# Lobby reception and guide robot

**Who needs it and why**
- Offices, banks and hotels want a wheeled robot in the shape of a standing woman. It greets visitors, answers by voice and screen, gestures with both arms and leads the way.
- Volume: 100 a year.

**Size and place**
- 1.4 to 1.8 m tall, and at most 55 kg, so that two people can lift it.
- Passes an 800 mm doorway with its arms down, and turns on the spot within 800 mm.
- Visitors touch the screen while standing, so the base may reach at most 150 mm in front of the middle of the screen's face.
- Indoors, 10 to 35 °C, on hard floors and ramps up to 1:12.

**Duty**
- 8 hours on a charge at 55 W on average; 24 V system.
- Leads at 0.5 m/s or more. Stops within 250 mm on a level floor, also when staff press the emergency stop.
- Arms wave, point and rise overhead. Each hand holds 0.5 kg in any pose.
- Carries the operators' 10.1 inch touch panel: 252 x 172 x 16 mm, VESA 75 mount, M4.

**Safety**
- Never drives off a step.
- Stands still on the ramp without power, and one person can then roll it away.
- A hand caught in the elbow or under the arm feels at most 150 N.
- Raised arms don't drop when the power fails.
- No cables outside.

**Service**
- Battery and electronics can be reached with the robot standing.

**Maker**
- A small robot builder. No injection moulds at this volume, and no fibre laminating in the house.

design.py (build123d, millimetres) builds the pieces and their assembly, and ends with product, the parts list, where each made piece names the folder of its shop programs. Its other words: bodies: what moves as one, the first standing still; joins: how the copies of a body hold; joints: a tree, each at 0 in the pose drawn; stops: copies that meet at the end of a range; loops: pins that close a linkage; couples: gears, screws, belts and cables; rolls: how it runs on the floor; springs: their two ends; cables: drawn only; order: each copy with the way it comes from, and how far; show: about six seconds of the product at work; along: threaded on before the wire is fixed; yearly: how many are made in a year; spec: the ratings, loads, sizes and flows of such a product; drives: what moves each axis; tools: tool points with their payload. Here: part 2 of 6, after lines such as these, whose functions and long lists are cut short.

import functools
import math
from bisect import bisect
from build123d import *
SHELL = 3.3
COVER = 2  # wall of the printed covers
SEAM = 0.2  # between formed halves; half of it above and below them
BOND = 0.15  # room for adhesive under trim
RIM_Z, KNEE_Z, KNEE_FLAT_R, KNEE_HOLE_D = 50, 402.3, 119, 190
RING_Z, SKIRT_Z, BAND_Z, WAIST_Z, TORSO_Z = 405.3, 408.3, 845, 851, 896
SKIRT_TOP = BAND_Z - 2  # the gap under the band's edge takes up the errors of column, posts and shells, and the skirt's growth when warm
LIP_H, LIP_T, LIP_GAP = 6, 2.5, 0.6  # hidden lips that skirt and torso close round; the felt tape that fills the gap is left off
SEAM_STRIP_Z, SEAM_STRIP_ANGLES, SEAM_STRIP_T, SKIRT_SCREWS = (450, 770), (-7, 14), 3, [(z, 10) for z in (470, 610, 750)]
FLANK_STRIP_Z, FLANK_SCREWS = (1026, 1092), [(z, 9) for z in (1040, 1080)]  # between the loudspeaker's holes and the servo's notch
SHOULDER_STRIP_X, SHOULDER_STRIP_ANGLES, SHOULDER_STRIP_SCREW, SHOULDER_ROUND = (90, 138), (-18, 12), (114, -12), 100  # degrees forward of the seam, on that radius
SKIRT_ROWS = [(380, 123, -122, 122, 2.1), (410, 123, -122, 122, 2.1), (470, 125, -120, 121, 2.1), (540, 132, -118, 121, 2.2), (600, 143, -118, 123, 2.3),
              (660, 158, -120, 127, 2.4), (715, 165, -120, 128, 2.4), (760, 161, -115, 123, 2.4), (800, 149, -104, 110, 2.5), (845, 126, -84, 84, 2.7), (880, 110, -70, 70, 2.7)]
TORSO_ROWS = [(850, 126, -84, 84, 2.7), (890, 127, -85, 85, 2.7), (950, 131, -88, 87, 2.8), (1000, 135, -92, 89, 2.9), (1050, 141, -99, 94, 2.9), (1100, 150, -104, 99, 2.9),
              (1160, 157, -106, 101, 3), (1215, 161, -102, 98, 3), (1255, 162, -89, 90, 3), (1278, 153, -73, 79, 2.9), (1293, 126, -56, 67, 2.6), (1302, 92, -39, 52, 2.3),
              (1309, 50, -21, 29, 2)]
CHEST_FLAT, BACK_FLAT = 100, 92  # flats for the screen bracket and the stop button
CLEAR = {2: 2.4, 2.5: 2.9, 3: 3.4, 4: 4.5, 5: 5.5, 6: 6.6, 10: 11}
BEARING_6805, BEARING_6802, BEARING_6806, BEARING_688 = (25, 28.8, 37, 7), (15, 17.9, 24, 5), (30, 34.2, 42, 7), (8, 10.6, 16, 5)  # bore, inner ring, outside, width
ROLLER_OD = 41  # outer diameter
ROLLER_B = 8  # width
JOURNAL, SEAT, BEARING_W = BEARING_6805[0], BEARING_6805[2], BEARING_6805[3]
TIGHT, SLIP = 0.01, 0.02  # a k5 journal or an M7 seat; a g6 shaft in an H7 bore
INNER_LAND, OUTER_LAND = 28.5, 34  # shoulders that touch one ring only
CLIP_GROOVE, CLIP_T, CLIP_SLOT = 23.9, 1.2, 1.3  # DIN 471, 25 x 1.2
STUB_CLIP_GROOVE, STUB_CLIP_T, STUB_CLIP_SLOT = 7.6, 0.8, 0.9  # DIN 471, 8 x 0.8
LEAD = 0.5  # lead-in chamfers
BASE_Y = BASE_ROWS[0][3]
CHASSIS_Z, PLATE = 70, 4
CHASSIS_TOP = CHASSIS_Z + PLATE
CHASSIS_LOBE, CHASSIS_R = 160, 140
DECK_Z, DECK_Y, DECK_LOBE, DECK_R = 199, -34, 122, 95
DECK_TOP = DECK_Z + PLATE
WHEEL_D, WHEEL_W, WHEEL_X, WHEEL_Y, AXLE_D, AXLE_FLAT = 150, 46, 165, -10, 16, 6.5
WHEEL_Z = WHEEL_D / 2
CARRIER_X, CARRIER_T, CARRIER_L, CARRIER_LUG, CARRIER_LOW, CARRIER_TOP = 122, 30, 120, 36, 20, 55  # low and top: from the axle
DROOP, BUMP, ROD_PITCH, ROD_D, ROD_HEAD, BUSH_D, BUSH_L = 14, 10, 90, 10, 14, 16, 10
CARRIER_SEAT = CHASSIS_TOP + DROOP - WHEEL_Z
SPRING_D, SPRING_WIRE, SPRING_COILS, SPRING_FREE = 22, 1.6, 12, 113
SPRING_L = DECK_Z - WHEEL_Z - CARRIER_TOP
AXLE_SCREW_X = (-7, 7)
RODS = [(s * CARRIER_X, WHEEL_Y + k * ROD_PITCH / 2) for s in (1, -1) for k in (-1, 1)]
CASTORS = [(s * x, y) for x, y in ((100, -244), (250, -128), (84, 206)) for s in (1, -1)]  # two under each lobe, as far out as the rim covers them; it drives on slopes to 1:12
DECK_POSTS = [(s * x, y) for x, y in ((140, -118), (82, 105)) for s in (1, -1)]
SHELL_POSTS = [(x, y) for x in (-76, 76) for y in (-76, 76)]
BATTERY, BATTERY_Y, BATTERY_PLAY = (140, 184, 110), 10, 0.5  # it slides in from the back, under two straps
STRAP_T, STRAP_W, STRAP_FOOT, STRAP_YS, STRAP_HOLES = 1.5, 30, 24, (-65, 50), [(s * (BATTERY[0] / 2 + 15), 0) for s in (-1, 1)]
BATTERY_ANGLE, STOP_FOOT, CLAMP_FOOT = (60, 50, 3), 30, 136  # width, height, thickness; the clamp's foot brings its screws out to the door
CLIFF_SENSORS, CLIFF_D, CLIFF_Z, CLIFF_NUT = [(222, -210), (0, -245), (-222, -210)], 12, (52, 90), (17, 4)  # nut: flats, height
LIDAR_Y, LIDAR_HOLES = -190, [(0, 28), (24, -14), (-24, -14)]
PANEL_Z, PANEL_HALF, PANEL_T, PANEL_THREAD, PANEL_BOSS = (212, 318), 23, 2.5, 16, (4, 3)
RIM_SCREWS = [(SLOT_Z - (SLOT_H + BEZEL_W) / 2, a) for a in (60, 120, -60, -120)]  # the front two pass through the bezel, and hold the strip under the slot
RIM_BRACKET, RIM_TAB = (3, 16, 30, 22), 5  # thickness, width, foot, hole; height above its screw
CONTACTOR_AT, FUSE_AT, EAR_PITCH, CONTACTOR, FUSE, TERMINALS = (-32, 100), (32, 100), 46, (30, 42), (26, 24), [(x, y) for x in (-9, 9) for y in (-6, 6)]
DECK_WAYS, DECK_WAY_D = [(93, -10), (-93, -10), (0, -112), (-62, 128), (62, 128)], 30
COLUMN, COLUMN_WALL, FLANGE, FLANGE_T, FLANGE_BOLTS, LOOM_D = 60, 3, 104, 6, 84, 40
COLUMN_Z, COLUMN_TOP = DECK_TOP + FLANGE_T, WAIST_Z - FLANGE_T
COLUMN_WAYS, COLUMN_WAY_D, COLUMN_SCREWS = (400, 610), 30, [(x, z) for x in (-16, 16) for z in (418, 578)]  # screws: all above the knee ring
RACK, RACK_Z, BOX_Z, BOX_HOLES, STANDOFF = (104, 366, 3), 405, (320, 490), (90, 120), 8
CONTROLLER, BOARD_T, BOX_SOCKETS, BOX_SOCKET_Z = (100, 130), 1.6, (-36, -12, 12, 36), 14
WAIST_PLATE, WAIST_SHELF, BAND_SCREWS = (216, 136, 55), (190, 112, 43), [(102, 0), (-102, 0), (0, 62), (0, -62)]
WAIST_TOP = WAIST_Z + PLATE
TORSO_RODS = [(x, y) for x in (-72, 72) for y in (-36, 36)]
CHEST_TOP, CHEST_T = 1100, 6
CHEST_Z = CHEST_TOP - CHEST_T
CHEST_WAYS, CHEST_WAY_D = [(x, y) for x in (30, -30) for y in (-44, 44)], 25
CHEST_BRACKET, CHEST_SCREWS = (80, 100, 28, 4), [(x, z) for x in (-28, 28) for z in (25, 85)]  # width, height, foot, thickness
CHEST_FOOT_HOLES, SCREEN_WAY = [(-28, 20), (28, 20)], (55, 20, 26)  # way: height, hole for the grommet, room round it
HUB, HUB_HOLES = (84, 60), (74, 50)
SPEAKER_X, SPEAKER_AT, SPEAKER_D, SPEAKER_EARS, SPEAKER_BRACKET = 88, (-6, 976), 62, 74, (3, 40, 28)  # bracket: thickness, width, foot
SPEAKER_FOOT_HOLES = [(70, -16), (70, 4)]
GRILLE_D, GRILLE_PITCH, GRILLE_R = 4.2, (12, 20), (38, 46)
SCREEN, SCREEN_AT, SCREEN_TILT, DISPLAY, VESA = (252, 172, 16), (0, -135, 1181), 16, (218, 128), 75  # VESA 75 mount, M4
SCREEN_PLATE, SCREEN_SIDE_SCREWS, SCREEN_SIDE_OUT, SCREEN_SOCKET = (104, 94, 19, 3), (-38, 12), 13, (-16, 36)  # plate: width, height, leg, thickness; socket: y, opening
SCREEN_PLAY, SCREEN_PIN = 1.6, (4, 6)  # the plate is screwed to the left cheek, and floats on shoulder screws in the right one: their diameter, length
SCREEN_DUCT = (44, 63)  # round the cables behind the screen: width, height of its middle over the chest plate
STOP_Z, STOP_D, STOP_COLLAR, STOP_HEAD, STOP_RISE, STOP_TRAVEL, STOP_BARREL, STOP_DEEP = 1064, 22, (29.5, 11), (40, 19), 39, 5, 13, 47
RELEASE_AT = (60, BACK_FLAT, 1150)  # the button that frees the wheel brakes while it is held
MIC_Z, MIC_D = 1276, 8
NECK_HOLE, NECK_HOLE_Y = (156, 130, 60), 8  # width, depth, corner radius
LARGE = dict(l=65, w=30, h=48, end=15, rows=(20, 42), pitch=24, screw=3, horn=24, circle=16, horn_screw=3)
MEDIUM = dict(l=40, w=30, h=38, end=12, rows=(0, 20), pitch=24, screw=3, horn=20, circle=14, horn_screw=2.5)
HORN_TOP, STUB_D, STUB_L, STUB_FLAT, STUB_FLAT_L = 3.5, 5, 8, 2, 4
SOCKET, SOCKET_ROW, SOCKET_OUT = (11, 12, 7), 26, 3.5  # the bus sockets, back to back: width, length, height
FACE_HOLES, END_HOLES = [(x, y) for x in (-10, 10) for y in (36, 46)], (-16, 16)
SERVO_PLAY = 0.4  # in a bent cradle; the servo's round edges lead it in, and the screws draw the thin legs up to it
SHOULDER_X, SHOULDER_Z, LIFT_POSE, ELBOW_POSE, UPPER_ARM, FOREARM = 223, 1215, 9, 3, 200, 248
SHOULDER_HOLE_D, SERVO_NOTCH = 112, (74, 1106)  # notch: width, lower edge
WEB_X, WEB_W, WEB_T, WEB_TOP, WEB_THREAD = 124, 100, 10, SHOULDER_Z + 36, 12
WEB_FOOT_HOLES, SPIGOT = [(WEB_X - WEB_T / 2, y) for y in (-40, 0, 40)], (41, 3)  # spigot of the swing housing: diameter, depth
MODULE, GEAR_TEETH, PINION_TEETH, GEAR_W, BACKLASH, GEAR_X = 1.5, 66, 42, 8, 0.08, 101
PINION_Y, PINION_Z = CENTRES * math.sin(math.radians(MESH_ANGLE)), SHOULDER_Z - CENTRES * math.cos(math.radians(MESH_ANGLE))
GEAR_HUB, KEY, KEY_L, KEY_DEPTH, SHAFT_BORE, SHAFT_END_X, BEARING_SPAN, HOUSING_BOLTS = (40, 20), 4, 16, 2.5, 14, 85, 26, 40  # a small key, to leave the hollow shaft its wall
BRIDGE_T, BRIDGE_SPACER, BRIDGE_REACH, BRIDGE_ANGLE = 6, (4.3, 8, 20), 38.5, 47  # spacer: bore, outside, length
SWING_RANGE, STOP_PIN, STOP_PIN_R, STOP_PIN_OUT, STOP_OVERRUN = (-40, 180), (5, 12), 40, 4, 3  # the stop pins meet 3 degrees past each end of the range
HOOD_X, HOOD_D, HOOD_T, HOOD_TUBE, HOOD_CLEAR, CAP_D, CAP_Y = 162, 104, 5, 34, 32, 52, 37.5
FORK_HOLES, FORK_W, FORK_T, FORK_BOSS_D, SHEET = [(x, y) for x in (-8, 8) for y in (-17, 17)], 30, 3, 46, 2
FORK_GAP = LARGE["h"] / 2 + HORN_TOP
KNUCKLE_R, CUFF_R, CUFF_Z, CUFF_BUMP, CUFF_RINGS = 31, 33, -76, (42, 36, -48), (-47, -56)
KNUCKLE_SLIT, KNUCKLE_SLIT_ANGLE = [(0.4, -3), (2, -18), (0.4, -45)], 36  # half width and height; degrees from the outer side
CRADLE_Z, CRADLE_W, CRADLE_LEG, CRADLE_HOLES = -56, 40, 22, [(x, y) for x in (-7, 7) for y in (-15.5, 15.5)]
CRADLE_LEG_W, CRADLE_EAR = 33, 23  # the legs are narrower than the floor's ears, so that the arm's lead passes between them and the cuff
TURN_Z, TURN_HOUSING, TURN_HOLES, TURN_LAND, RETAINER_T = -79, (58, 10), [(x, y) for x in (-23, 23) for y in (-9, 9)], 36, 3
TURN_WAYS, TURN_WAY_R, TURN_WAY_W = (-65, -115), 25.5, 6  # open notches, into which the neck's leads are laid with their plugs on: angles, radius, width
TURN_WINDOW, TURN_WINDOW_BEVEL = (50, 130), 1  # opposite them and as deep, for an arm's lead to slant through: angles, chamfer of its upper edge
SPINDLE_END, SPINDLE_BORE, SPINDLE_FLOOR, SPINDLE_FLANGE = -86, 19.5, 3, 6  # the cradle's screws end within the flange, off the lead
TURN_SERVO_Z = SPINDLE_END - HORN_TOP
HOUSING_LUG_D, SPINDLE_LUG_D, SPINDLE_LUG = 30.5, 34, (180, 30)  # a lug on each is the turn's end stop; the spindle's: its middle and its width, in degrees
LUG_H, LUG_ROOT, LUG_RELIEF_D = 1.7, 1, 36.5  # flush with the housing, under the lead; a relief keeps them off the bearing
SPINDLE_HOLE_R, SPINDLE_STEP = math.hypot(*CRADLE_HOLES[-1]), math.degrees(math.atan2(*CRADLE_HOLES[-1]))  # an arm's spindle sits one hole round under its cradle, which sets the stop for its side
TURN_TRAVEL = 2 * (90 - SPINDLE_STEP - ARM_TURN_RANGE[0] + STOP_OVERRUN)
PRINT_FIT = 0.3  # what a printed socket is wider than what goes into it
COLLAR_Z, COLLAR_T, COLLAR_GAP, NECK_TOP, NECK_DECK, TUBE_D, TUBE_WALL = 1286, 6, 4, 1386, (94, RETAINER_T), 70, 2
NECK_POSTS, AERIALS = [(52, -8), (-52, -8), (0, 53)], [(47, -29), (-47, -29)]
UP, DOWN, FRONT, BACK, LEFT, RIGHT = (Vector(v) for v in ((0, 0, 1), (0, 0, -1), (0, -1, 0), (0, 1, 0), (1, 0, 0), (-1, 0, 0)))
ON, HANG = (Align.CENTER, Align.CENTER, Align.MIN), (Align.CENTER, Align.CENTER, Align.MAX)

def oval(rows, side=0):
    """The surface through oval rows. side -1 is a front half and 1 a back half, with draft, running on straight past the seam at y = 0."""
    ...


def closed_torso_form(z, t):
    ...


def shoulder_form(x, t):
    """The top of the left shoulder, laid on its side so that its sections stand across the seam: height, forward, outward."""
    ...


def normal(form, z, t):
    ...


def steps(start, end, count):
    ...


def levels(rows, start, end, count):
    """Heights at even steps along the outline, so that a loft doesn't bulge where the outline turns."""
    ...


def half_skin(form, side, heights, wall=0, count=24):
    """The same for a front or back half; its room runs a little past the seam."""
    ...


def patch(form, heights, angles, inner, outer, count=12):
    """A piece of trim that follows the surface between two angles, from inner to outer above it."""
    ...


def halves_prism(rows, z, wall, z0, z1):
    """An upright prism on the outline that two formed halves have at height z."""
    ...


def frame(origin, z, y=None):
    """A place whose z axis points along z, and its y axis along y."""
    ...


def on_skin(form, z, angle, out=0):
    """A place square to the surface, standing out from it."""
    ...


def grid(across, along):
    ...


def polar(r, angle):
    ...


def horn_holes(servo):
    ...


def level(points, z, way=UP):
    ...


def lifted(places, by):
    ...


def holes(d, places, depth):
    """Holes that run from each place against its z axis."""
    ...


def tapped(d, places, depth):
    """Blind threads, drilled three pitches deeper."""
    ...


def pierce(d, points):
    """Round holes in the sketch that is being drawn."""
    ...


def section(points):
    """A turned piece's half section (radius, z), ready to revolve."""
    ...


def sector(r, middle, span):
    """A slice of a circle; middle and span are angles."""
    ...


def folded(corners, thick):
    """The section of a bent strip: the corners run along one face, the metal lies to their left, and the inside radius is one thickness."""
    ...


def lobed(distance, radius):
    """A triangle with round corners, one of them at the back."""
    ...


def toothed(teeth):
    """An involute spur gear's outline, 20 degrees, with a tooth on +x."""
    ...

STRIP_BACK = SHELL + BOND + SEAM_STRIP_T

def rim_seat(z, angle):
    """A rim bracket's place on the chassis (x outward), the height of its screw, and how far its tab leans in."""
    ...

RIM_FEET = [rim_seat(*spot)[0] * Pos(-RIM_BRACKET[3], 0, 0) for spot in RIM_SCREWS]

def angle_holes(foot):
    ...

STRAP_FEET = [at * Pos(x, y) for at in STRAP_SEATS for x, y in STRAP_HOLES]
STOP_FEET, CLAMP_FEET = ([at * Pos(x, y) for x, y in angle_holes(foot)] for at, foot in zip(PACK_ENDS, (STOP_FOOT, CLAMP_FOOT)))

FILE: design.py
def make_chassis_plate():
    with BuildPart() as plate:
        with BuildSketch() as flat:
            with Locations((0, BASE_Y)):
                add(lobed(CHASSIS_LOBE, CHASSIS_R))
            for s in (-1, 1):  # room for each wheel, its carrier's lug and its cable
                with Locations((s * (WHEEL_X + 50), WHEEL_Y)):
                    RectangleRounded(WHEEL_W + 110, WHEEL_D + 14, 8, mode=Mode.SUBTRACT)
                with Locations((s * CARRIER_X, WHEEL_Y)):
                    RectangleRounded(76, CARRIER_LUG + 6, 5, mode=Mode.SUBTRACT)
            pierce(CLEAR[10], CASTORS)
            pierce(CLEAR[6], RODS + DECK_POSTS)
            pierce(4.2, [(x, LIDAR_Y + y) for x, y in LIDAR_HOLES])
            pierce(CLIFF_D + 0.5, CLIFF_SENSORS)
            pierce(4, [(at.position.X, at.position.Y) for at in RIM_FEET + STRAP_FEET + STOP_FEET + CLAMP_FEET])
        extrude(amount=PLATE)
    return plate.part


def make_deck():
    with BuildPart() as deck:
        with BuildSketch():
            with Locations((0, DECK_Y)):
                add(lobed(DECK_LOBE, DECK_R))
            pierce(CLEAR[6], RODS + DECK_POSTS)
            pierce(CLEAR[5], SHELL_POSTS)
            pierce(CLEAR[6], grid(FLANGE_BOLTS, FLANGE_BOLTS))
            pierce(4, [(x + k * EAR_PITCH / 2, y) for x, y in (CONTACTOR_AT, FUSE_AT) for k in (-1, 1)])
            pierce(DECK_WAY_D, DECK_WAYS)
        extrude(amount=PLATE)
    return deck.part


def make_rim_bracket():
    thick, width, foot, hole = RIM_BRACKET
    _, height, lean = rim_seat(*RIM_SCREWS[0])
    along = Vector(-math.sin(lean), math.cos(lean))
    tip = Vector(0, height) + along * RIM_TAB
    with BuildPart() as bracket:
        with BuildSketch(Plane.XZ):
            add(folded([(-foot, 0), (height * math.tan(lean), 0), (tip.X, tip.Y)], thick))
        extrude(amount=width / 2, both=True)
        holes(CLEAR[4], level([(-hole, 0)], thick), thick)
        holes(3, [frame((0, 0, height), (math.cos(lean), 0, math.sin(lean)))], thick)
    return bracket.part


def make_battery_strap():
    half, high = BATTERY[0] / 2 + BATTERY_PLAY, BATTERY[2] + BATTERY_PLAY
    with BuildPart() as strap:
        with BuildSketch(Plane.XZ):
            add(folded([(-half - STRAP_FOOT, 0), (-half, 0), (-half, high), (half, high), (half, 0), (half + STRAP_FOOT, 0)], STRAP_T))
        extrude(amount=STRAP_W / 2, both=True)
        holes(CLEAR[4], level(STRAP_HOLES, STRAP_T), STRAP_T)
    return strap.part


def battery_angle(foot):
    width, height, thick = BATTERY_ANGLE
    with BuildPart() as angle:
        with BuildSketch(Plane.YZ):
            add(folded([(0, height), (0, 0), (foot, 0)], thick))
        extrude(amount=width / 2, both=True)
        fillet(angle.edges().filter_by(Axis.Y).group_by(Axis.Z)[-1], 5)
        holes(CLEAR[4], level(angle_holes(foot), thick), thick)
    return angle.part


def make_battery_stop():
    return battery_angle(STOP_FOOT)


def make_battery_clamp():
    return battery_angle(CLAMP_FOOT)


# diameter, length, thread
POSTS = {"deck": (16, DECK_Z - CHASSIS_TOP, 6), "shell": (12, KNEE_Z - SHELL - DECK_TOP, 5), "torso": (12, CHEST_Z - WAIST_TOP, 6), "neck": (12, COLLAR_Z - CHEST_TOP, 5)}
POST_THREAD = 14


def post_profile(d, length):
    return [(0, 0), (d / 2 - LEAD, 0), (d / 2, LEAD), (d / 2, length - LEAD), (d / 2 - LEAD, length), (0, length)]


def post(d, length, thread):
    with BuildPart() as rod:
        revolve(section(post_profile(d, length)), Axis.Z)
        tapped(thread, [frame((0, 0, 0), DOWN), frame((0, 0, length), UP)], POST_THREAD)
    return rod.part


def make_deck_post():
    return post(*POSTS["deck"])


def make_shell_post():
    return post(*POSTS["shell"])


GUIDE_L, GUIDE_STOP = DECK_Z - CHASSIS_TOP, WHEEL_Z + CARRIER_TOP + BUMP - CHASSIS_TOP
GUIDE_ROD_PROFILE = [(0, 0), (ROD_D / 2 - 0.03 - LEAD, 0), (ROD_D / 2 - 0.03, LEAD), (ROD_D / 2 - 0.03, GUIDE_STOP), (ROD_HEAD / 2, GUIDE_STOP), (ROD_HEAD / 2, GUIDE_L - LEAD),
                     (ROD_HEAD / 2 - LEAD, GUIDE_L), (0, GUIDE_L)]


def make_guide_rod():
    """The step is the wheel's upper stop; the spring lies round the thick part."""
    with BuildPart() as rod:
        revolve(section(GUIDE_ROD_PROFILE), Axis.Z)
        tapped(6, [frame((0, 0, 0), DOWN), frame((0, 0, GUIDE_L), UP)], POST_THREAD)
    return rod.part


def make_wheel_spring():
    with BuildPart() as spring:
        Cylinder(SPRING_D / 2, SPRING_L, align=ON)
        Cylinder(SPRING_D / 2 - SPRING_WIRE, SPRING_L, align=ON, mode=Mode.SUBTRACT)
    return spring.part


def make_wheel_carrier():
    with BuildPart() as carrier:
        with Locations((0, 0, CARRIER_SEAT)):
            Box(CARRIER_T, CARRIER_L, CARRIER_TOP - CARRIER_SEAT, align=ON)
            Box(CARRIER_T, CARRIER_LUG, CARRIER_LOW + CARRIER_SEAT, align=HANG)
        holes(BUSH_D, level([(0, k * ROD_PITCH / 2) for k in (-1, 1)], CARRIER_TOP), CARRIER_TOP)  # H7 for the bushes
        holes(AXLE_D, [frame((CARRIER_T / 2, 0, 0), LEFT)], CARRIER_T)  # H7 for the motor's axle
        chamfer(carrier.edges().filter_by(GeomType.CIRCLE), LEAD)
        holes(6, level([(x, 0) for x in AXLE_SCREW_X], -CARRIER_LOW, DOWN), CARRIER_LOW)
    return carrier.part


def make_column():
    with BuildPart() as tube:
        with BuildSketch():
            RectangleRounded(COLUMN, COLUMN, 2 * COLUMN_WALL)
            RectangleRounded(COLUMN - 2 * COLUMN_WALL, COLUMN - 2 * COLUMN_WALL, COLUMN_WALL, mode=Mode.SUBTRACT)
        extrude(amount=COLUMN_TOP - COLUMN_Z)
        holes(COLUMN_WAY_D, [frame(way * COLUMN / 2 + UP * (z - COLUMN_Z), way) for z in COLUMN_WAYS for way in (LEFT, RIGHT)], COLUMN_WALL)
        holes(3, [frame(way * COLUMN / 2 + Vector(x, 0, z - COLUMN_Z), way) for x, z in COLUMN_SCREWS for way in (FRONT, BACK)], COLUMN_WALL)
    return tube.part


def make_column_flange():
    with BuildPart() as flange:
        with BuildSketch():
            RectangleRounded(FLANGE, FLANGE, (FLANGE - FLANGE_BOLTS) / 2)
            pierce(LOOM_D, [(0, 0)])
            pierce(6, grid(FLANGE_BOLTS, FLANGE_BOLTS))
        extrude(amount=FLANGE_T)
    return flange.part


def make_equipment_plate():
    with BuildPart() as plate:
        with BuildSketch():
            RectangleRounded(RACK[0], RACK[1], 6)
            pierce(CLEAR[3], [(x, z - RACK_Z) for x, z in COLUMN_SCREWS])
            pierce(3, [(x, y + z - RACK_Z) for z in BOX_Z for x, y in grid(*BOX_HOLES)])
        extrude(amount=RACK[2])
    return plate.part


def board(size, pitch):
    with BuildPart() as bare:
        with BuildSketch():
            RectangleRounded(*size, 3)
            pierce(3.2, grid(*pitch))
        extrude(amount=BOARD_T)
    return bare.part


def make_controller_board():
    return board(CONTROLLER, BOX_HOLES)


# ================================================================ waist and torso
def make_waist_band():
    with BuildPart() as band:
        add(halves_prism(TORSO_ROWS, TORSO_Z, -3, BAND_Z, TORSO_Z))
        add(halves_prism(SKIRT_ROWS, SKIRT_TOP, SHELL + LIP_GAP, SKIRT_TOP - LIP_H, BAND_Z))  # the lip inside the skirt's edge
        add(halves_prism(SKIRT_ROWS, SKIRT_TOP, SHELL + LIP_GAP + LIP_T, SKIRT_TOP - LIP_H, WAIST_Z), mode=Mode.SUBTRACT)
        add(halves_prism(TORSO_ROWS, TORSO_Z, SHELL + LIP_GAP, TORSO_Z, TORSO_Z + LIP_H))  # and the one inside the torso's
        add(halves_prism(TORSO_ROWS, TORSO_Z, SHELL + LIP_GAP + LIP_T, TORSO_Z - PLATE, TORSO_Z + LIP_H), mode=Mode.SUBTRACT)
        add(halves_prism(TORSO_ROWS, TORSO_Z, 2, WAIST_TOP + PLATE, TORSO_Z - PLATE), mode=Mode.SUBTRACT)
        with BuildSketch(Plane.XY.offset(WAIST_Z)):  # round the waist plate
            RectangleRounded(WAIST_PLATE[0] + 1, WAIST_PLATE[1] + 1, WAIST_PLATE[2])
        extrude(amount=PLATE, mode=Mode.SUBTRACT)
        with BuildSketch(Plane.XY.offset(WAIST_TOP)):
            RectangleRounded(*WAIST_SHELF)
            with Locations(*BAND_SCREWS):
                Circle(CLEAR[4] / 2)
        extrude(amount=PLATE, mode=Mode.SUBTRACT)
    return band.part


def torso_body(side, wall):
    flat = (CHEST_FLAT if side < 0 else BACK_FLAT) - wall
    form = oval(TORSO_ROWS, side)
    body = half_skin(form, side, [z - wall * normal(form, z, side).Z for z in levels(TORSO_ROWS, 868 - wall, 1308.5, 56)], wall)
    near = -flat if wall else SEAM / 2
    return body & Solid.make_box(400, flat - near, 600, Plane((-200, min(side * near, side * flat), 800)))


def grille(side):
    """The loudspeaker holes in one half, as (y, z)."""
    across, up = GRILLE_PITCH
    spots = [(across * (i + 0.5), SPEAKER_AT[1] + up * (j + i % 2 / 2)) for i in range(-4, 4) for j in range(-3, 3)]
    return [(y, z) for y, z in spots if y * side > 0 and math.hypot((y - SPEAKER_AT[0]) / GRILLE_R[0], (z - SPEAKER_AT[1]) / GRILLE_R[1]) < 1]


ON_SHOULDER = frame((0, 0, 0), LEFT, FRONT)  # where shoulder_form lies
# The seam screws of the left side, on the skin; the right ones are their mirror images.
TORSO_SEAM = [on_skin(closed_torso_form, z, a) for z, a in FLANK_SCREWS] + [ON_SHOULDER * on_skin(shoulder_form, *SHOULDER_STRIP_SCREW)]
TORSO_SEAM += [frame(*[(-v.X, v.Y, v.Z) for v in (at.position, at.z_axis.direction)]) for at in TORSO_SEAM]


def torso_holes(side):
    """Diameter, places and depth of all that is drilled in one half."""
    flat, way = (CHEST_FLAT, FRONT) if side < 0 else (BACK_FLAT, BACK)
    at = lambda x, z: frame(way * flat + Vector(x, 0, z), way)
    if side < 0:
        own = [(SCREEN_WAY[2], [at(0, CHEST_TOP + SCREEN_WAY[0])], 5), (MIC_D + 0.2, [on_skin(oval(TORSO_ROWS, -1), MIC_Z, -90, 2)], 8)]
    else:
        own = [(STOP_D + 0.5, [at(0, STOP_Z)], 5), (PANEL_THREAD + 0.5, [frame(RELEASE_AT, BACK)], 5), (CLEAR[3], lifted(TORSO_SEAM, 1), 7)]
    return [(GRILLE_D, [frame(out * 140 + Vector(0, y, z), out) for y, z in grille(side) for out in (LEFT, RIGHT)], 24), (CLEAR[4], [at(x, CHEST_TOP + z) for x, z in CHEST_SCREWS], 5), *own]


def shoulder_opening():
    """Seen along x, as (y, z): round for the shoulder disc, with a notch for the swing servo."""
    with BuildSketch() as opening:
        with Locations((0, SHOULDER_Z)):
            Circle(SHOULDER_HOLE_D / 2)
        with Locations((0, SERVO_NOTCH[1])):
            RectangleRounded(SERVO_NOTCH[0], SHOULDER_Z - SERVO_NOTCH[1], 6, align=(Align.CENTER, Align.MIN))
    return opening.sketch


def neck_opening(inset=0):
    width, depth, corner = NECK_HOLE
    with BuildSketch() as opening:
        with Locations((0, NECK_HOLE_Y)):
            RectangleRounded(width - 2 * inset, depth - 2 * inset, corner - inset)
    return opening.sketch


def torso_half(side):
    with BuildPart() as half:
        add(torso_body(side, 0))
        add(torso_body(side, SHELL), mode=Mode.SUBTRACT)
        split(bisect_by=Plane.XY.offset(TORSO_Z + SEAM / 2))
        with BuildSketch(Plane.YZ):
            add(shoulder_opening())
        extrude(amount=200, both=True, mode=Mode.SUBTRACT)
        with BuildSketch(Plane.XY.offset(SHOULDER_Z + 40)):
            add(neck_opening())
        extrude(amount=80, mode=Mode.SUBTRACT)
        for d, places, depth in torso_holes(side):
            holes(d, places, depth)
    return half.part


def make_torso_front():
    return torso_half(-1)


def make_torso_back():
    return torso_half(1)


def make_flank_strip_left():
    """Like those on the shoulders, it is bonded into the torso's front half; the back half lies on it and is screwed to it."""
    with BuildPart() as strip:
        add(patch(closed_torso_form, steps(*FLANK_STRIP_Z, 6), SEAM_STRIP_ANGLES, -STRIP_BACK, -SHELL - BOND, 9))
        holes(CLEAR[3], TORSO_SEAM[:len(FLANK_SCREWS)], 10)
    return strip.part


def make_flank_strip_right():
    with BuildPart() as strip:
        add(make_flank_strip_left())
        mirror(about=Plane.YZ, mode=Mode.REPLACE)
    return strip.part


def make_shoulder_strip_left():
    with BuildPart() as strip:
        with Locations(ON_SHOULDER):
            add(patch(shoulder_form, steps(*SHOULDER_STRIP_X, 6), SHOULDER_STRIP_ANGLES, -STRIP_BACK, -SHELL - BOND, 10))
        holes(CLEAR[3], [TORSO_SEAM[len(FLANK_SCREWS)]], 10)
    return strip.part


def make_shoulder_strip_right():
    with BuildPart() as strip:
        add(make_shoulder_strip_left())
        mirror(about=Plane.YZ, mode=Mode.REPLACE)
    return strip.part


# ================================================================ torso frame
CHEST_FRAMES = [frame((0, SHELL - CHEST_FLAT, CHEST_TOP), UP, BACK), frame((0, BACK_FLAT - SHELL, CHEST_TOP), UP, FRONT)]
CHEST_FEET = [at * Pos(x, y) for at in CHEST_FRAMES for x, y in CHEST_FOOT_HOLES]
SCREEN_FRAME = Pos(SCREEN_AT) * Rot(90 - SCREEN_TILT, 0, 0)  # on the screen's back, z toward the visitor


def both_sides(points):
    return points + [(-x, -y) for x, y in points]


def make_waist_plate():
    with BuildPart() as plate:
        with BuildSketch():
            RectangleRounded(*WAIST_PLATE)
            pierce(LOOM_D, [(0, 0)])
            pierce(CLEAR[6], grid(FLANGE_BOLTS, FLANGE_BOLTS) + TORSO_RODS)
            pierce(4, BAND_SCREWS)
        extrude(amount=PLATE)
    return plate.part


def make_torso_rod():
    return post(*POSTS["torso"])


def make_neck_post():
    return post(*POSTS["neck"])

def make_chest_plate():
    front, back, end, half = 6 - CHEST_FLAT, BACK_FLAT - 6, WEB_X + 4, WEB_W / 2
    with BuildPart() as plate:
        with BuildSketch() as flat:
            Polygon((-42, front), (42, front), (end, -half), (end, half), (42, back), (-42, back), (-end, half), (-end, -half), align=None)
            fillet(flat.vertices(), 8)
            pierce(CLEAR[6], TORSO_RODS)
            pierce(CLEAR[5], NECK_POSTS + both_sides(WEB_FOOT_HOLES))
            pierce(4, SPEAKER_FOOT_HOLES + [(-x, y) for x, y in SPEAKER_FOOT_HOLES])
            pierce(4, [(at.position.X, at.position.Y) for at in CHEST_FEET])
            pierce(3, grid(*HUB_HOLES))
            pierce(CHEST_WAY_D, CHEST_WAYS)
        extrude(amount=CHEST_T)
    return plate.part


def make_chest_bracket():
    width, height, foot, thick = CHEST_BRACKET
    with BuildPart() as bracket:
        with BuildSketch(Plane.YZ):
            add(folded([(0, height), (0, 0), (foot, 0)], thick))
        extrude(amount=width / 2, both=True)
        fillet(bracket.edges().filter_by(Axis.Y).group_by(Axis.Z)[-1], 6)
        holes(CLEAR[4], level(CHEST_FOOT_HOLES, thick), thick)
        holes(4, [frame((x, 0, z), FRONT) for x, z in CHEST_SCREWS], thick)
        holes(SCREEN_WAY[1], [frame((0, 0, SCREEN_WAY[0]), FRONT)], thick)
    return bracket.part


def make_speaker_bracket():
    thick, width, foot = SPEAKER_BRACKET
    drop = CHEST_Z - SPEAKER_AT[1]
    with BuildPart() as bracket:
        with BuildSketch(Plane.XZ):
            add(folded([(0, -drop - SPEAKER_EARS / 2 - 7), (0, 0), (-foot, 0)], thick))
        extrude(amount=width / 2, both=True)
        fillet(bracket.edges().filter_by(Axis.X).group_by(Axis.Z)[0], 5)
        holes(CLEAR[4], level([(x - SPEAKER_X, y - SPEAKER_AT[0]) for x, y in SPEAKER_FOOT_HOLES], 0), thick)
        holes(3, [frame((0, 0, k * SPEAKER_EARS / 2 - drop), LEFT) for k in (-1, 1)], thick)
    return bracket.part


def make_servo_hub_board():
    return board(HUB, HUB_HOLES)


def screen_side_screws(x):
    return [SCREEN_FRAME * frame((x, y, -SCREEN_SIDE_OUT), (x, 0, 0)) for y in SCREEN_SIDE_SCREWS]


def make_screen_plate():
    width, height, leg, thick = SCREEN_PLATE
    with BuildPart() as plate:
        with BuildSketch(Plane.XZ):
            add(folded([(width / 2, -leg), (width / 2, 0), (-width / 2, 0), (-width / 2, -leg)], thick))
        extrude(amount=height / 2, both=True)
        fillet(plate.edges().filter_by(Axis.X).group_by(Axis.Z)[0], 4)
        holes(CLEAR[4], level(grid(VESA, VESA), 0), thick)
        holes(SCREEN_SOCKET[1], level([(0, SCREEN_SOCKET[0])], 0), thick)
        holes(3, [SCREEN_FRAME.inverse() * at for s in (1, -1) for at in screen_side_screws(s * width / 2)], thick)
    return plate.part


def make_screen_bracket():
    """The wedge between chest and screen, built where it sits."""
    half, thick = SCREEN_PLATE[0] / 2, SCREEN_PLATE[3]
    left, right = half + thick, -half - SCREEN_PLAY - thick
    low, high = (at.position for at in screen_side_screws(half))
    with BuildPart() as bracket:
        with BuildSketch(Plane.XY.offset(CHEST_TOP)):
            add(folded([(left, -160), (left, -CHEST_FLAT), (right, -CHEST_FLAT), (right, -160)], thick))
        extrude(amount=150)
        with BuildSketch(Plane.YZ) as cheek:
            Polygon((-90, CHEST_TOP + 14), (-116, CHEST_TOP + 14), (low.Y - 10, low.Z - 5), (high.Y - 5, high.Z + 9), (-90, high.Z + 9), align=None)
            fillet(cheek.vertices(), 4)
        extrude(amount=100, both=True, mode=Mode.INTERSECT)
        holes(CLEAR[4], [frame((x, -CHEST_FLAT, CHEST_TOP + z), BACK) for x, z in CHEST_SCREWS], thick)
        holes(SCREEN_WAY[2], [frame((0, -CHEST_FLAT, CHEST_TOP + SCREEN_WAY[0]), BACK)], thick)
        holes(CLEAR[3], screen_side_screws(left), thick)
        holes(CLEAR[SCREEN_PIN[0]], screen_side_screws(right), thick)
    return bracket.part


def make_screen_duct():
    """It hides the cables between chest and screen; bonded to the bracket, it ends just short of the screen plate."""
    width, middle = SCREEN_DUCT
    with BuildPart() as duct:
        with BuildSketch(Plane.XZ.offset(CHEST_FLAT + SCREEN_PLATE[3])):
            with Locations((0, CHEST_TOP + middle)):
                RectangleRounded(width, width, 6)
                RectangleRounded(width - 2 * COVER, width - 2 * COVER, 6 - COVER, mode=Mode.SUBTRACT)
        extrude(amount=60)
        split(bisect_by=Plane(SCREEN_FRAME * Pos(0, 0, -SCREEN_PLATE[3] - 0.5)), keep=Keep.BOTTOM)
    return duct.part


# ================================================================ shoulder swing
SWING_SERVO = frame((WEB_X, PINION_Y, PINION_Z), RIGHT, FRONT)
JOURNAL_R, SEAT_R = (JOURNAL + TIGHT) / 2, (SEAT - TIGHT) / 2
BEARING_X, SEAT_END = WEB_X - SPIGOT[1], BEARING_SPAN - SPIGOT[1]
HOUSING_L, SPIGOT_R, SPIGOT_END = SEAT_END + 3, (SPIGOT[0] - SLIP) / 2, 0.2 - SPIGOT[1]
SWING_HOUSING_PROFILE = [(SEAT / 2 + LEAD, SPIGOT_END), (SPIGOT_R - LEAD, SPIGOT_END), (SPIGOT_R, SPIGOT_END + LEAD), (SPIGOT_R, 0), (33.5, 0), (34, LEAD), (34, 5), (23, 5), (23, HOUSING_L - LEAD),
                         (22.5, HOUSING_L), (OUTER_LAND / 2, HOUSING_L), (OUTER_LAND / 2, SEAT_END), (SEAT_R, SEAT_END), (SEAT_R, SPIGOT_END + LEAD)]
GEAR_END_X = GEAR_X + GEAR_W - GEAR_HUB[1]
KEY_X = GEAR_END_X + GEAR_HUB[1] / 2
SHAFT_COLLAR_R, SHAFT_FACE_X = FORK_BOSS_D / 2 + 1.5, HOOD_X + HOOD_T  # the boss reaches through the hood, so that the fork is bolted steel on steel
SWING_SHAFT_PROFILE = [(r, x - HOOD_X) for r, x in [
    (SHAFT_BORE / 2 + LEAD, SHAFT_END_X), (JOURNAL / 2 - 1, SHAFT_END_X), ((JOURNAL - SLIP) / 2, SHAFT_END_X + 1), ((JOURNAL - SLIP) / 2, BEARING_X - 2), (JOURNAL_R, BEARING_X - 1),
    (JOURNAL_R, BEARING_X + BEARING_SPAN), (INNER_LAND / 2, BEARING_X + BEARING_SPAN), (INNER_LAND / 2, HOOD_X - 3), (SHAFT_COLLAR_R, HOOD_X - 3), (SHAFT_COLLAR_R, HOOD_X),
    (FORK_BOSS_D / 2, HOOD_X), (FORK_BOSS_D / 2, SHAFT_FACE_X - LEAD), (FORK_BOSS_D / 2 - LEAD, SHAFT_FACE_X),
    (SHAFT_BORE / 2 + LEAD, SHAFT_FACE_X), (SHAFT_BORE / 2, SHAFT_FACE_X - LEAD), (SHAFT_BORE / 2, SHAFT_END_X + LEAD)]]
SWING_GROOVE = GEAR_END_X - CLIP_SLOT - HOOD_X
GEAR_R, PINION_R = MODULE * (GEAR_TEETH + 2) / 2, MODULE * (PINION_TEETH + 2) / 2
GEAR_HOLES, GEAR_HOLE_D = [polar(33, a) for a in range(36, 360, 72)], 20
# The gear's pin, in the one hole on the left and the other on the right, passes under the shaft at the middle of the range.
GEAR_PIN_HOLES = [polar(STOP_PIN_R, s * sum(SWING_RANGE) / 2) for s in (1, -1)]
STOP_ANGLE = (SWING_RANGE[1] - SWING_RANGE[0]) / 2 + STOP_OVERRUN + 2 * math.degrees(math.asin(STOP_PIN[0] / 2 / STOP_PIN_R))
WEB_PIN_HOLES = [polar(STOP_PIN_R, s * STOP_ANGLE) for s in (1, -1)]
GEAR_PROFILE = [(JOURNAL / 2 + LEAD, GEAR_W - GEAR_HUB[1]), (GEAR_HUB[0] / 2 - LEAD, GEAR_W - GEAR_HUB[1]), (GEAR_HUB[0] / 2, GEAR_W - GEAR_HUB[1] + LEAD), (GEAR_HUB[0] / 2, 0), (GEAR_R, 0),
                (GEAR_R, GEAR_W), (JOURNAL / 2 + LEAD, GEAR_W), (JOURNAL / 2, GEAR_W - LEAD), (JOURNAL / 2, GEAR_W - GEAR_HUB[1] + LEAD)]
# The pinion runs in a 6806 bearing in the bracket and a 688 in the bridge, so that the servo only turns it.
PINION_SEAT, PINION_LAND, PINION_BOSS = (BEARING_6806[2] - TIGHT, BEARING_6806[3] + 1), (33, 39), (24, 2.5)  # seat and boss: diameter, depth; land: inner, outer
PINION_L, PINION_JOURNAL, BRIDGE_X = WEB_X - HORN_TOP - GEAR_X, WEB_X - PINION_SEAT[1] - GEAR_X, WEB_X - WEB_T - BRIDGE_SPACER[2]
PINION_END, PINION_STUB = PINION_JOURNAL + BEARING_6806[3], BRIDGE_X - GEAR_X
STUB_R, PINION_JOURNAL_R, HORN_R = (BEARING_688[0] - SLIP) / 2, (BEARING_6806[0] + TIGHT) / 2, LARGE["horn"] / 2
STUB_CLIP_Z, PINION_TIP = PINION_STUB - BEARING_688[3] - 0.2, PINION_STUB - 7.5  # a circlip keeps the 688 on the stub, with 0.2 of end play
PINION_PROFILE = [(0, PINION_TIP), (STUB_R - LEAD, PINION_TIP), (STUB_R, PINION_TIP + LEAD), (STUB_R, PINION_STUB), (5, PINION_STUB), (5, -PINION_BOSS[1]),
                  (PINION_BOSS[0] / 2, -PINION_BOSS[1]), (PINION_BOSS[0] / 2, 0), (PINION_R, 0), (PINION_R, GEAR_W), (PINION_LAND[0] / 2, GEAR_W), (PINION_LAND[0] / 2, PINION_JOURNAL),
                  (PINION_JOURNAL_R, PINION_JOURNAL), (PINION_JOURNAL_R, PINION_END - LEAD), (PINION_JOURNAL_R - LEAD, PINION_END), (HORN_R + LEAD, PINION_END), (HORN_R, PINION_END - LEAD),
                  (HORN_R, PINION_L), (0, PINION_L)]
BRIDGE_HOLES = [(s * BRIDGE_REACH, 0) for s in (-1, 1)]
BRIDGE_FRAME = Pos(BRIDGE_X, PINION_Y, PINION_Z) * Rot(BRIDGE_ANGLE, 0, 0) * frame((0, 0, 0), RIGHT, DOWN)


def on_swing_axis(x):
    """On the left: z outward, x down."""
    return frame((x, 0, SHOULDER_Z), LEFT, BACK)


# diameter and places of the bracket's small holes
WEB_HOLES = [(4, [on_swing_axis(WEB_X) * Pos(x, y) for x, y in grid(HOUSING_BOLTS, HOUSING_BOLTS)] + [BRIDGE_FRAME * Pos(x, y, -BRIDGE_SPACER[2]) for x, y in BRIDGE_HOLES]),
             (CLEAR[3], [SWING_SERVO * Pos(x, y, WEB_T) for x, y in FACE_HOLES]), (STOP_PIN[0] - TIGHT, [on_swing_axis(WEB_X) * Pos(x, y) for x, y in WEB_PIN_HOLES])]
# y, z, diameter and depth of the seat, diameter of the hole in its floor
WEB_SEATS = [(0, SHOULDER_Z, *SPIGOT, OUTER_LAND), (PINION_Y, PINION_Z, *PINION_SEAT, PINION_LAND[1])]


def ring_profile(bore, outside, length):
    return [(bore / 2, 0), (outside / 2, 0), (outside / 2, length), (bore / 2, length)]


BEARING_SPACER_PROFILE = ring_profile(OUTER_LAND - 1, SEAT - 0.1, BEARING_SPAN - 2 * BEARING_W)
GEAR_SPACER_PROFILE = ring_profile(JOURNAL + 0.1, INNER_LAND, BEARING_X - GEAR_X - GEAR_W)  # a second one backs the inner rings as the shaft is pressed in


def make_shoulder_bracket():
    """Built where it sits, on the left; its two seats are bored in one set-up, and so set the gears' centres."""
    with BuildPart() as bracket:
        with Locations((WEB_X - WEB_T / 2, 0, CHEST_TOP)):
            Box(WEB_T, WEB_W, WEB_TOP - CHEST_TOP, align=ON)
        for y, z, d, depth, _ in WEB_SEATS:
            holes(d, [frame((WEB_X, y, z), LEFT)], depth)
        chamfer(bracket.edges().filter_by(GeomType.CIRCLE).group_by(Axis.X)[-1], LEAD)
        for y, z, _, _, d in WEB_SEATS:
            holes(d, [frame((WEB_X, y, z), LEFT)], WEB_T)
        for d, places in WEB_HOLES:
            holes(d, places, WEB_T)
        tapped(5, level(WEB_FOOT_HOLES, CHEST_TOP, DOWN), WEB_THREAD)
    return bracket.part


def make_pinion_bridge():
    boss, end = BEARING_688[2] / 2 + 5, 6
    slope = math.degrees(math.acos((boss - end) / BRIDGE_REACH))
    with BuildPart() as bridge:
        with BuildSketch():
            Circle(boss)
            for turn in (0, 180):
                with Locations(Rot(0, 0, turn)):
                    Polygon(polar(boss, slope), polar(boss, -slope), *[Vector(BRIDGE_REACH, 0) + polar(end, a) for a in (-slope, slope)], align=None)
            with Locations(*BRIDGE_HOLES):
                Circle(end)
            pierce(BEARING_688[2] - TIGHT, [(0, 0)])
            pierce(CLEAR[4], BRIDGE_HOLES)
        extrude(amount=BRIDGE_T)
    return bridge.part


def make_swing_housing():
    with BuildPart() as housing:
        revolve(section(SWING_HOUSING_PROFILE), Axis.Z)  # 37 M7 for two 6805 bearings
        holes(CLEAR[4], level(grid(HOUSING_BOLTS, HOUSING_BOLTS), 5), 5)
    return housing.part


def make_bearing_spacer():
    with BuildPart() as spacer:
        revolve(section(BEARING_SPACER_PROFILE), Axis.Z)
    return spacer.part


def make_gear_spacer():
    with BuildPart() as spacer:
        revolve(section(GEAR_SPACER_PROFILE), Axis.Z)
    return spacer.part


def clip_groove(z, d=CLIP_GROOVE, width=CLIP_SLOT):
    return section([(d / 2, z), (JOURNAL, z), (JOURNAL, z + width), (d / 2, z + width)])


def make_swing_shaft():
    with BuildPart() as shaft:
        revolve(section(SWING_SHAFT_PROFILE), Axis.Z)
        revolve(clip_groove(SWING_GROOVE), Axis.Z, mode=Mode.SUBTRACT)
        with BuildSketch(Plane.YZ.offset(JOURNAL / 2 - KEY_DEPTH)):  # DIN 6885 keyway
            with Locations((0, KEY_X - HOOD_X)):
                SlotOverall(KEY_L, KEY, rotation=90)
        extrude(amount=KEY, mode=Mode.SUBTRACT)
        holes(4, level(FORK_HOLES, HOOD_T), HOOD_T + 3)
    return shaft.part


KEYWAY_TO = JOURNAL / 2 - KEY_DEPTH + KEY + 0.3


def make_swing_gear():
    with BuildPart() as gear:
        revolve(section(GEAR_PROFILE), Axis.Z)
        extrude(toothed(GEAR_TEETH), amount=2 * GEAR_HUB[1], both=True, mode=Mode.INTERSECT)
        Box(KEYWAY_TO, KEY, 3 * GEAR_HUB[1], align=(Align.MIN, Align.CENTER, Align.CENTER), mode=Mode.SUBTRACT)
        holes(GEAR_HOLE_D, level(GEAR_HOLES, GEAR_W), GEAR_W)
        holes(STOP_PIN[0] - TIGHT, level(GEAR_PIN_HOLES, GEAR_W), GEAR_W)
    return gear.part


def make_swing_pinion():
    with BuildPart() as pinion:
        revolve(section(PINION_PROFILE), Axis.Z)
        revolve(clip_groove(STUB_CLIP_Z - STUB_CLIP_SLOT, STUB_CLIP_GROOVE, STUB_CLIP_SLOT), Axis.Z, mode=Mode.SUBTRACT)
        extrude(toothed(PINION_TEETH), amount=2 * PINION_L, both=True, mode=Mode.INTERSECT)
        holes(CLEAR[3], level(horn_holes(LARGE), PINION_L), PINION_L + PINION_BOSS[1])
    return pinion.part


# ================================================================ shoulder: built round the side-lift axis, x outward
FORK_X = SHAFT_FACE_X - SHOULDER_X


def horn_seats(servo, y):
    return [frame((x, s * y, z), (0, s, 0)) for s in (-1, 1) for x, z in horn_holes(servo)]


def make_shoulder_hood():
    disc_x, slot = HOOD_X - SHOULDER_X, FORK_GAP + FORK_T + 0.3
    with BuildPart() as hood:
        with BuildSketch(Plane.YZ.offset(FORK_X)):  # the hood over the knuckle, down to its floor
            RectangleRounded(2 * HOOD_TUBE, 2 * HOOD_TUBE, 24)
            with Locations((0, -FORK_W / 2 - 2)):
                Rectangle(100, 40, align=(Align.CENTER, Align.MAX), mode=Mode.SUBTRACT)
        extrude(amount=-FORK_X)
        with Locations(Rot(90, 0, 0)):
            Cylinder(HOOD_CLEAR, 100, mode=Mode.SUBTRACT)
        with BuildSketch(Plane.XZ.offset(slot), Plane.XZ.offset(-CAP_Y)):  # an arm and a ring at front and back
            Circle(CAP_D / 2)
            Rectangle(-FORK_X, 24, align=(Align.MAX, Align.CENTER))
        extrude(amount=CAP_Y - slot)
        with Locations(frame((FORK_X, 0, 0), LEFT)):  # the disc, its rim reaching into the torso
            Cylinder(HOOD_D / 2, HOOD_T + 10, align=HANG)
        fillet(hood.edges().filter_by(GeomType.CIRCLE).filter_by(lambda e: abs(e.radius - HOOD_D / 2) < 0.01).sort_by(Axis.X)[-1], 3)
        holes(HOOD_D - 2 * COVER, [frame((disc_x, 0, 0), LEFT)], 10)
        with Locations((FORK_X, 0, 0)):  # room for the fork
            Box(-FORK_X, 2 * slot, FORK_W + 0.6, align=(Align.MIN, Align.CENTER, Align.CENTER), mode=Mode.SUBTRACT)
            Box(30, 40, HOOD_TUBE - 3, align=(Align.MIN, Align.CENTER, Align.MIN), mode=Mode.SUBTRACT)  # only upward: the floor below hides the cable
        with Locations((-HOOD_CLEAR, 0, 0)):  # the floor ends clear of the hanging cuff
            Box(HOOD_CLEAR, 40, HOOD_TUBE, align=(Align.MIN, Align.CENTER, Align.MAX), mode=Mode.SUBTRACT)
        with BuildSketch(Plane.XZ.offset(CAP_Y), Plane.XZ.offset(1.5 - CAP_Y)):  # a groove along each arm
            with Locations((-40, 0)):
                SlotOverall(24, 8)
        extrude(amount=-1.5, mode=Mode.SUBTRACT)
        holes(4, [frame((-47, CAP_Y, 0), BACK)], 2 * CAP_Y)
        holes(26, [frame((0, CAP_Y, 0), BACK)], 2 * CAP_Y)
        holes(FORK_BOSS_D + PRINT_FIT, [frame((FORK_X, 0, 0), LEFT)], HOOD_T)
    return hood.part


def make_shoulder_fork():
    t, out = FORK_T, FORK_GAP + FORK_T
    with BuildPart() as fork:
        with BuildSketch():
            add(folded([(FORK_W / 2, out), (FORK_X, out), (FORK_X, -out), (FORK_W / 2, -out)], t))
        extrude(amount=FORK_W / 2, both=True)
        fillet(fork.edges().filter_by(Axis.Y).group_by(Axis.X)[-1], FORK_W / 2 - 1)
        holes(CLEAR[3], horn_seats(LARGE, out) + [frame((0, s * out, 0), (0, s, 0)) for s in (-1, 1)], t)
        holes(SHAFT_BORE, [frame((FORK_X, 0, 0), RIGHT)], t)
        holes(CLEAR[4], [frame((FORK_X, y, z), RIGHT) for z, y in FORK_HOLES], t)
    return fork.part


CAP_STEM, CAP_TOP, CAP_GROOVE = CAP_Y - FORK_GAP - FORK_T, 4, (14, 6, 2)  # groove: radius, width of its floor, depth
CAP_PROFILE = [(CLEAR[3] / 2, -CAP_STEM), (4.5, -CAP_STEM), (4.5, 0), (CAP_D / 2, 0), (CAP_D / 2, CAP_TOP - 1.5), (CAP_D / 2 - 1.5, CAP_TOP), (CLEAR[3] / 2, CAP_TOP)]


def make_shoulder_cap():
    with BuildPart() as cap:
        revolve(section(CAP_PROFILE), Axis.Z)
        r, floor, depth = CAP_GROOVE
        revolve(section([(r + s * (floor / 2 + depth - down), CAP_TOP - down) for s, down in ((-1, 0), (-1, depth), (1, depth), (1, 0))]), Axis.Z, mode=Mode.SUBTRACT)
    return cap.part


KNUCKLE_SCREWS = [frame((-LARGE["w"] / 2 - 5, s * LARGE["pitch"] / 2, -LARGE["rows"][0]), RIGHT) for s in (-1, 1)]


def knuckle_barrel(inset):
    half = FORK_GAP - 0.5
    crown = Edge.make_three_point_arc((half - inset, -half), (KNUCKLE_R - inset, 0), (half - inset, half))
    return Face(Wire([crown, *Wire.make_polygon([(half - inset, half), (0, half), (0, -half), (half - inset, -half)], close=False).edges()]))


def make_shoulder_knuckle():
    reach, width, top = CUFF_BUMP
    cuff = lambda inset: section([(0, CUFF_Z), (CUFF_R - inset, CUFF_Z), (CUFF_R - inset, -25), (KNUCKLE_R - 0.5 - inset, 0), (0, 0)])
    with BuildPart() as knuckle:
        revolve(cuff(0), Axis.Z)
        for z in CUFF_RINGS:
            revolve(section([(CUFF_R - 0.6, z), (CUFF_R + 1, z - 1.6), (CUFF_R + 1, z + 1.6)]), Axis.Z, mode=Mode.SUBTRACT)
        with BuildSketch(Plane.XY.offset(CUFF_Z)):  # the cuff's bump toward the body, and its lip
            RectangleRounded(reach, width, 10, align=(Align.MAX, Align.CENTER))
        extrude(amount=top - CUFF_Z)
        with BuildSketch(Plane.XY.offset(top)):
            RectangleRounded(reach + 9, width - 8, 6, align=(Align.MAX, Align.CENTER))
        extrude(amount=3)
        revolve(knuckle_barrel(0), Axis.Y)
        revolve(cuff(COVER), Axis.Z, mode=Mode.SUBTRACT)
        revolve(knuckle_barrel(COVER), Axis.Y, mode=Mode.SUBTRACT)
        with BuildSketch(Plane.XY.offset(CUFF_Z)):
            RectangleRounded(reach - COVER, width - 2 * COVER, 8, align=(Align.MAX, Align.CENTER))
        extrude(amount=top - CUFF_Z - COVER, mode=Mode.SUBTRACT)
        holes(CAP_D + 1.4, [frame((0, s * 40, 0), (0, s, 0)) for s in (-1, 1)], 13)  # flats for fork and rings
        with Locations(*[at * Pos(0, 0, -5) for at in KNUCKLE_SCREWS]):
            Cylinder(4.5, 13.5, align=ON)
        holes(CLEAR[3], KNUCKLE_SCREWS, 5)
        holes(6.2, [at * Pos(0, 0, 20) for at in KNUCKLE_SCREWS], 20)
        for s in (-1, 1):  # a slit beside each cap, which vents the servo
            with BuildSketch(Plane(frame((0, 0, 0), (*polar(1, s * KNUCKLE_SLIT_ANGLE), 0), UP))):
                Polygon(*KNUCKLE_SLIT[::-1], *[(-x, z) for x, z in KNUCKLE_SLIT], align=None)
            extrude(amount=2 * CUFF_R, mode=Mode.SUBTRACT)
        with BuildSketch(Plane.XZ):  # the cable's slot, hidden by the hood
            Polygon((0, 0), polar(60, 84), polar(60, 150), polar(60, 205), align=None)
        extrude(amount=4, both=True, mode=Mode.SUBTRACT)
    return knuckle.part


# ================================================================ the turning joint of upper arms and neck
SERVO_HALF = LARGE["w"] / 2
CRADLE_HALF = SERVO_HALF + SERVO_PLAY / 2 + SHEET
CRADLE_SCREWS = [frame((s * CRADLE_HALF, k * LARGE["pitch"] / 2, -LARGE["rows"][1]), (s, 0, 0)) for s in (-1, 1) for k in (-1, 1)]
SPINDLE_PROFILE = [(3, SPINDLE_END), (JOURNAL / 2 - 1, SPINDLE_END), (JOURNAL_R, SPINDLE_END + 1), (JOURNAL_R, TURN_Z + ROLLER_B), (INNER_LAND / 2, TURN_Z + ROLLER_B),
                   (INNER_LAND / 2, CRADLE_Z - SPINDLE_FLANGE), (21, CRADLE_Z - SPINDLE_FLANGE), (21, CRADLE_Z - LEAD), (20.5, CRADLE_Z), (SPINDLE_BORE / 2, CRADLE_Z),
                   (SPINDLE_BORE / 2, SPINDLE_END + SPINDLE_FLOOR), (3, SPINDLE_END + SPINDLE_FLOOR)]
SPINDLE_GROOVE, LUG_TOP, LUG_FOOT = TURN_Z - CLIP_SLOT, TURN_Z + TURN_HOUSING[1], TURN_HOUSING[1] - LUG_H
SPINDLE_HOLES = [polar(SPINDLE_HOLE_R, side + k * SPINDLE_STEP) for side in (90, -90) for k in range(-2, 3)]
LUG_WAY = (TURN_LAND / 2, -90, TURN_TRAVEL + SPINDLE_LUG[1])  # where the spindle's lug runs in the housing: radius, middle, span
TURN_SEAT_R, TURN_SEAT_L = (ROLLER_OD + SLIP) / 2, ROLLER_B - 0.04  # a little shallow, so that the retainer clamps the split outer ring
TURN_HOUSING_PROFILE = [(TURN_SEAT_R + LEAD, 0), (TURN_HOUSING[0] / 2 - LEAD, 0), (TURN_HOUSING[0] / 2, LEAD), (TURN_HOUSING[0] / 2, TURN_HOUSING[1] - LEAD),
                        (TURN_HOUSING[0] / 2 - LEAD, TURN_HOUSING[1]), (HOUSING_LUG_D / 2, TURN_HOUSING[1]), (HOUSING_LUG_D / 2, LUG_FOOT), (LUG_RELIEF_D / 2, LUG_FOOT),
                        (LUG_RELIEF_D / 2, TURN_SEAT_L), (TURN_SEAT_R, TURN_SEAT_L), (TURN_SEAT_R, LEAD)]
LINK_TOP = TURN_Z - RETAINER_T
TURN_SERVO_HOLES = [(0, TURN_SERVO_Z - MEDIUM["h"] / 2 + k * MEDIUM["pitch"] / 2) for k in (-1, 1)]


def make_cradle():
    out = CRADLE_HALF
    with BuildPart() as cradle:
        with BuildSketch(Plane.XZ):
            add(folded([(-out, CRADLE_Z + CRADLE_LEG), (-out, CRADLE_Z), (out, CRADLE_Z), (out, CRADLE_Z + CRADLE_LEG)], SHEET))
        extrude(amount=CRADLE_LEG_W / 2, both=True)
        fillet(cradle.edges().filter_by(Axis.X).group_by(Axis.Z)[-1], 5)
        with BuildSketch(Plane.XY.offset(CRADLE_Z)):  # ears for the screws into the spindle
            RectangleRounded(CRADLE_EAR, CRADLE_W, 3)
        extrude(amount=SHEET)
        with BuildSketch(Plane.YZ):  # room for the servo's plug
            with Locations((0, CRADLE_Z + CRADLE_LEG)):
                RectangleRounded(SOCKET[0] + 1, 28, 3)
        extrude(amount=out, both=True, mode=Mode.SUBTRACT)
        holes(CLEAR[3], CRADLE_SCREWS + level(CRADLE_HOLES, CRADLE_Z + SHEET), SHEET)
    return cradle.part


def make_turn_spindle():
    with BuildPart() as spindle:
        revolve(section(SPINDLE_PROFILE), Axis.Z)
        revolve(clip_groove(SPINDLE_GROOVE), Axis.Z, mode=Mode.SUBTRACT)
        with BuildSketch(Plane.XY.offset(LUG_TOP)) as lug:
            Circle(INNER_LAND / 2)
            add(sector(SPINDLE_LUG_D / 2, *SPINDLE_LUG))
            fillet([flank.vertices().sort_by_distance((0, 0, 0))[0] for flank in lug.edges().filter_by(GeomType.LINE)], LUG_ROOT)
        extrude(amount=-LUG_H)
        holes(3, level(SPINDLE_HOLES, CRADLE_Z), SPINDLE_FLANGE)
        holes(CLEAR[2.5], level(horn_holes(MEDIUM), SPINDLE_END, DOWN), SPINDLE_FLOOR)
    return spindle.part


def turn_ways(width, length):
    """Slots that run outward from just beyond the bearing."""
    with BuildSketch() as ways:
        with Locations(*[Rot(0, 0, angle) * Pos(TURN_WAY_R + (length - TURN_WAY_W) / 2, 0) for angle in TURN_WAYS]):
            SlotOverall(length, width)
    return ways.sketch


def turn_window(width):
    """A cutter of this width runs in along one radius, round the bearing, and out along another."""
    with BuildSketch() as window:
        Polygon((0, 0), *[polar(TURN_HOUSING[0], angle) for angle in TURN_WINDOW], align=None)
        Circle(TURN_WAY_R, mode=Mode.SUBTRACT)
        offset(amount=width / 2)
    return window.sketch
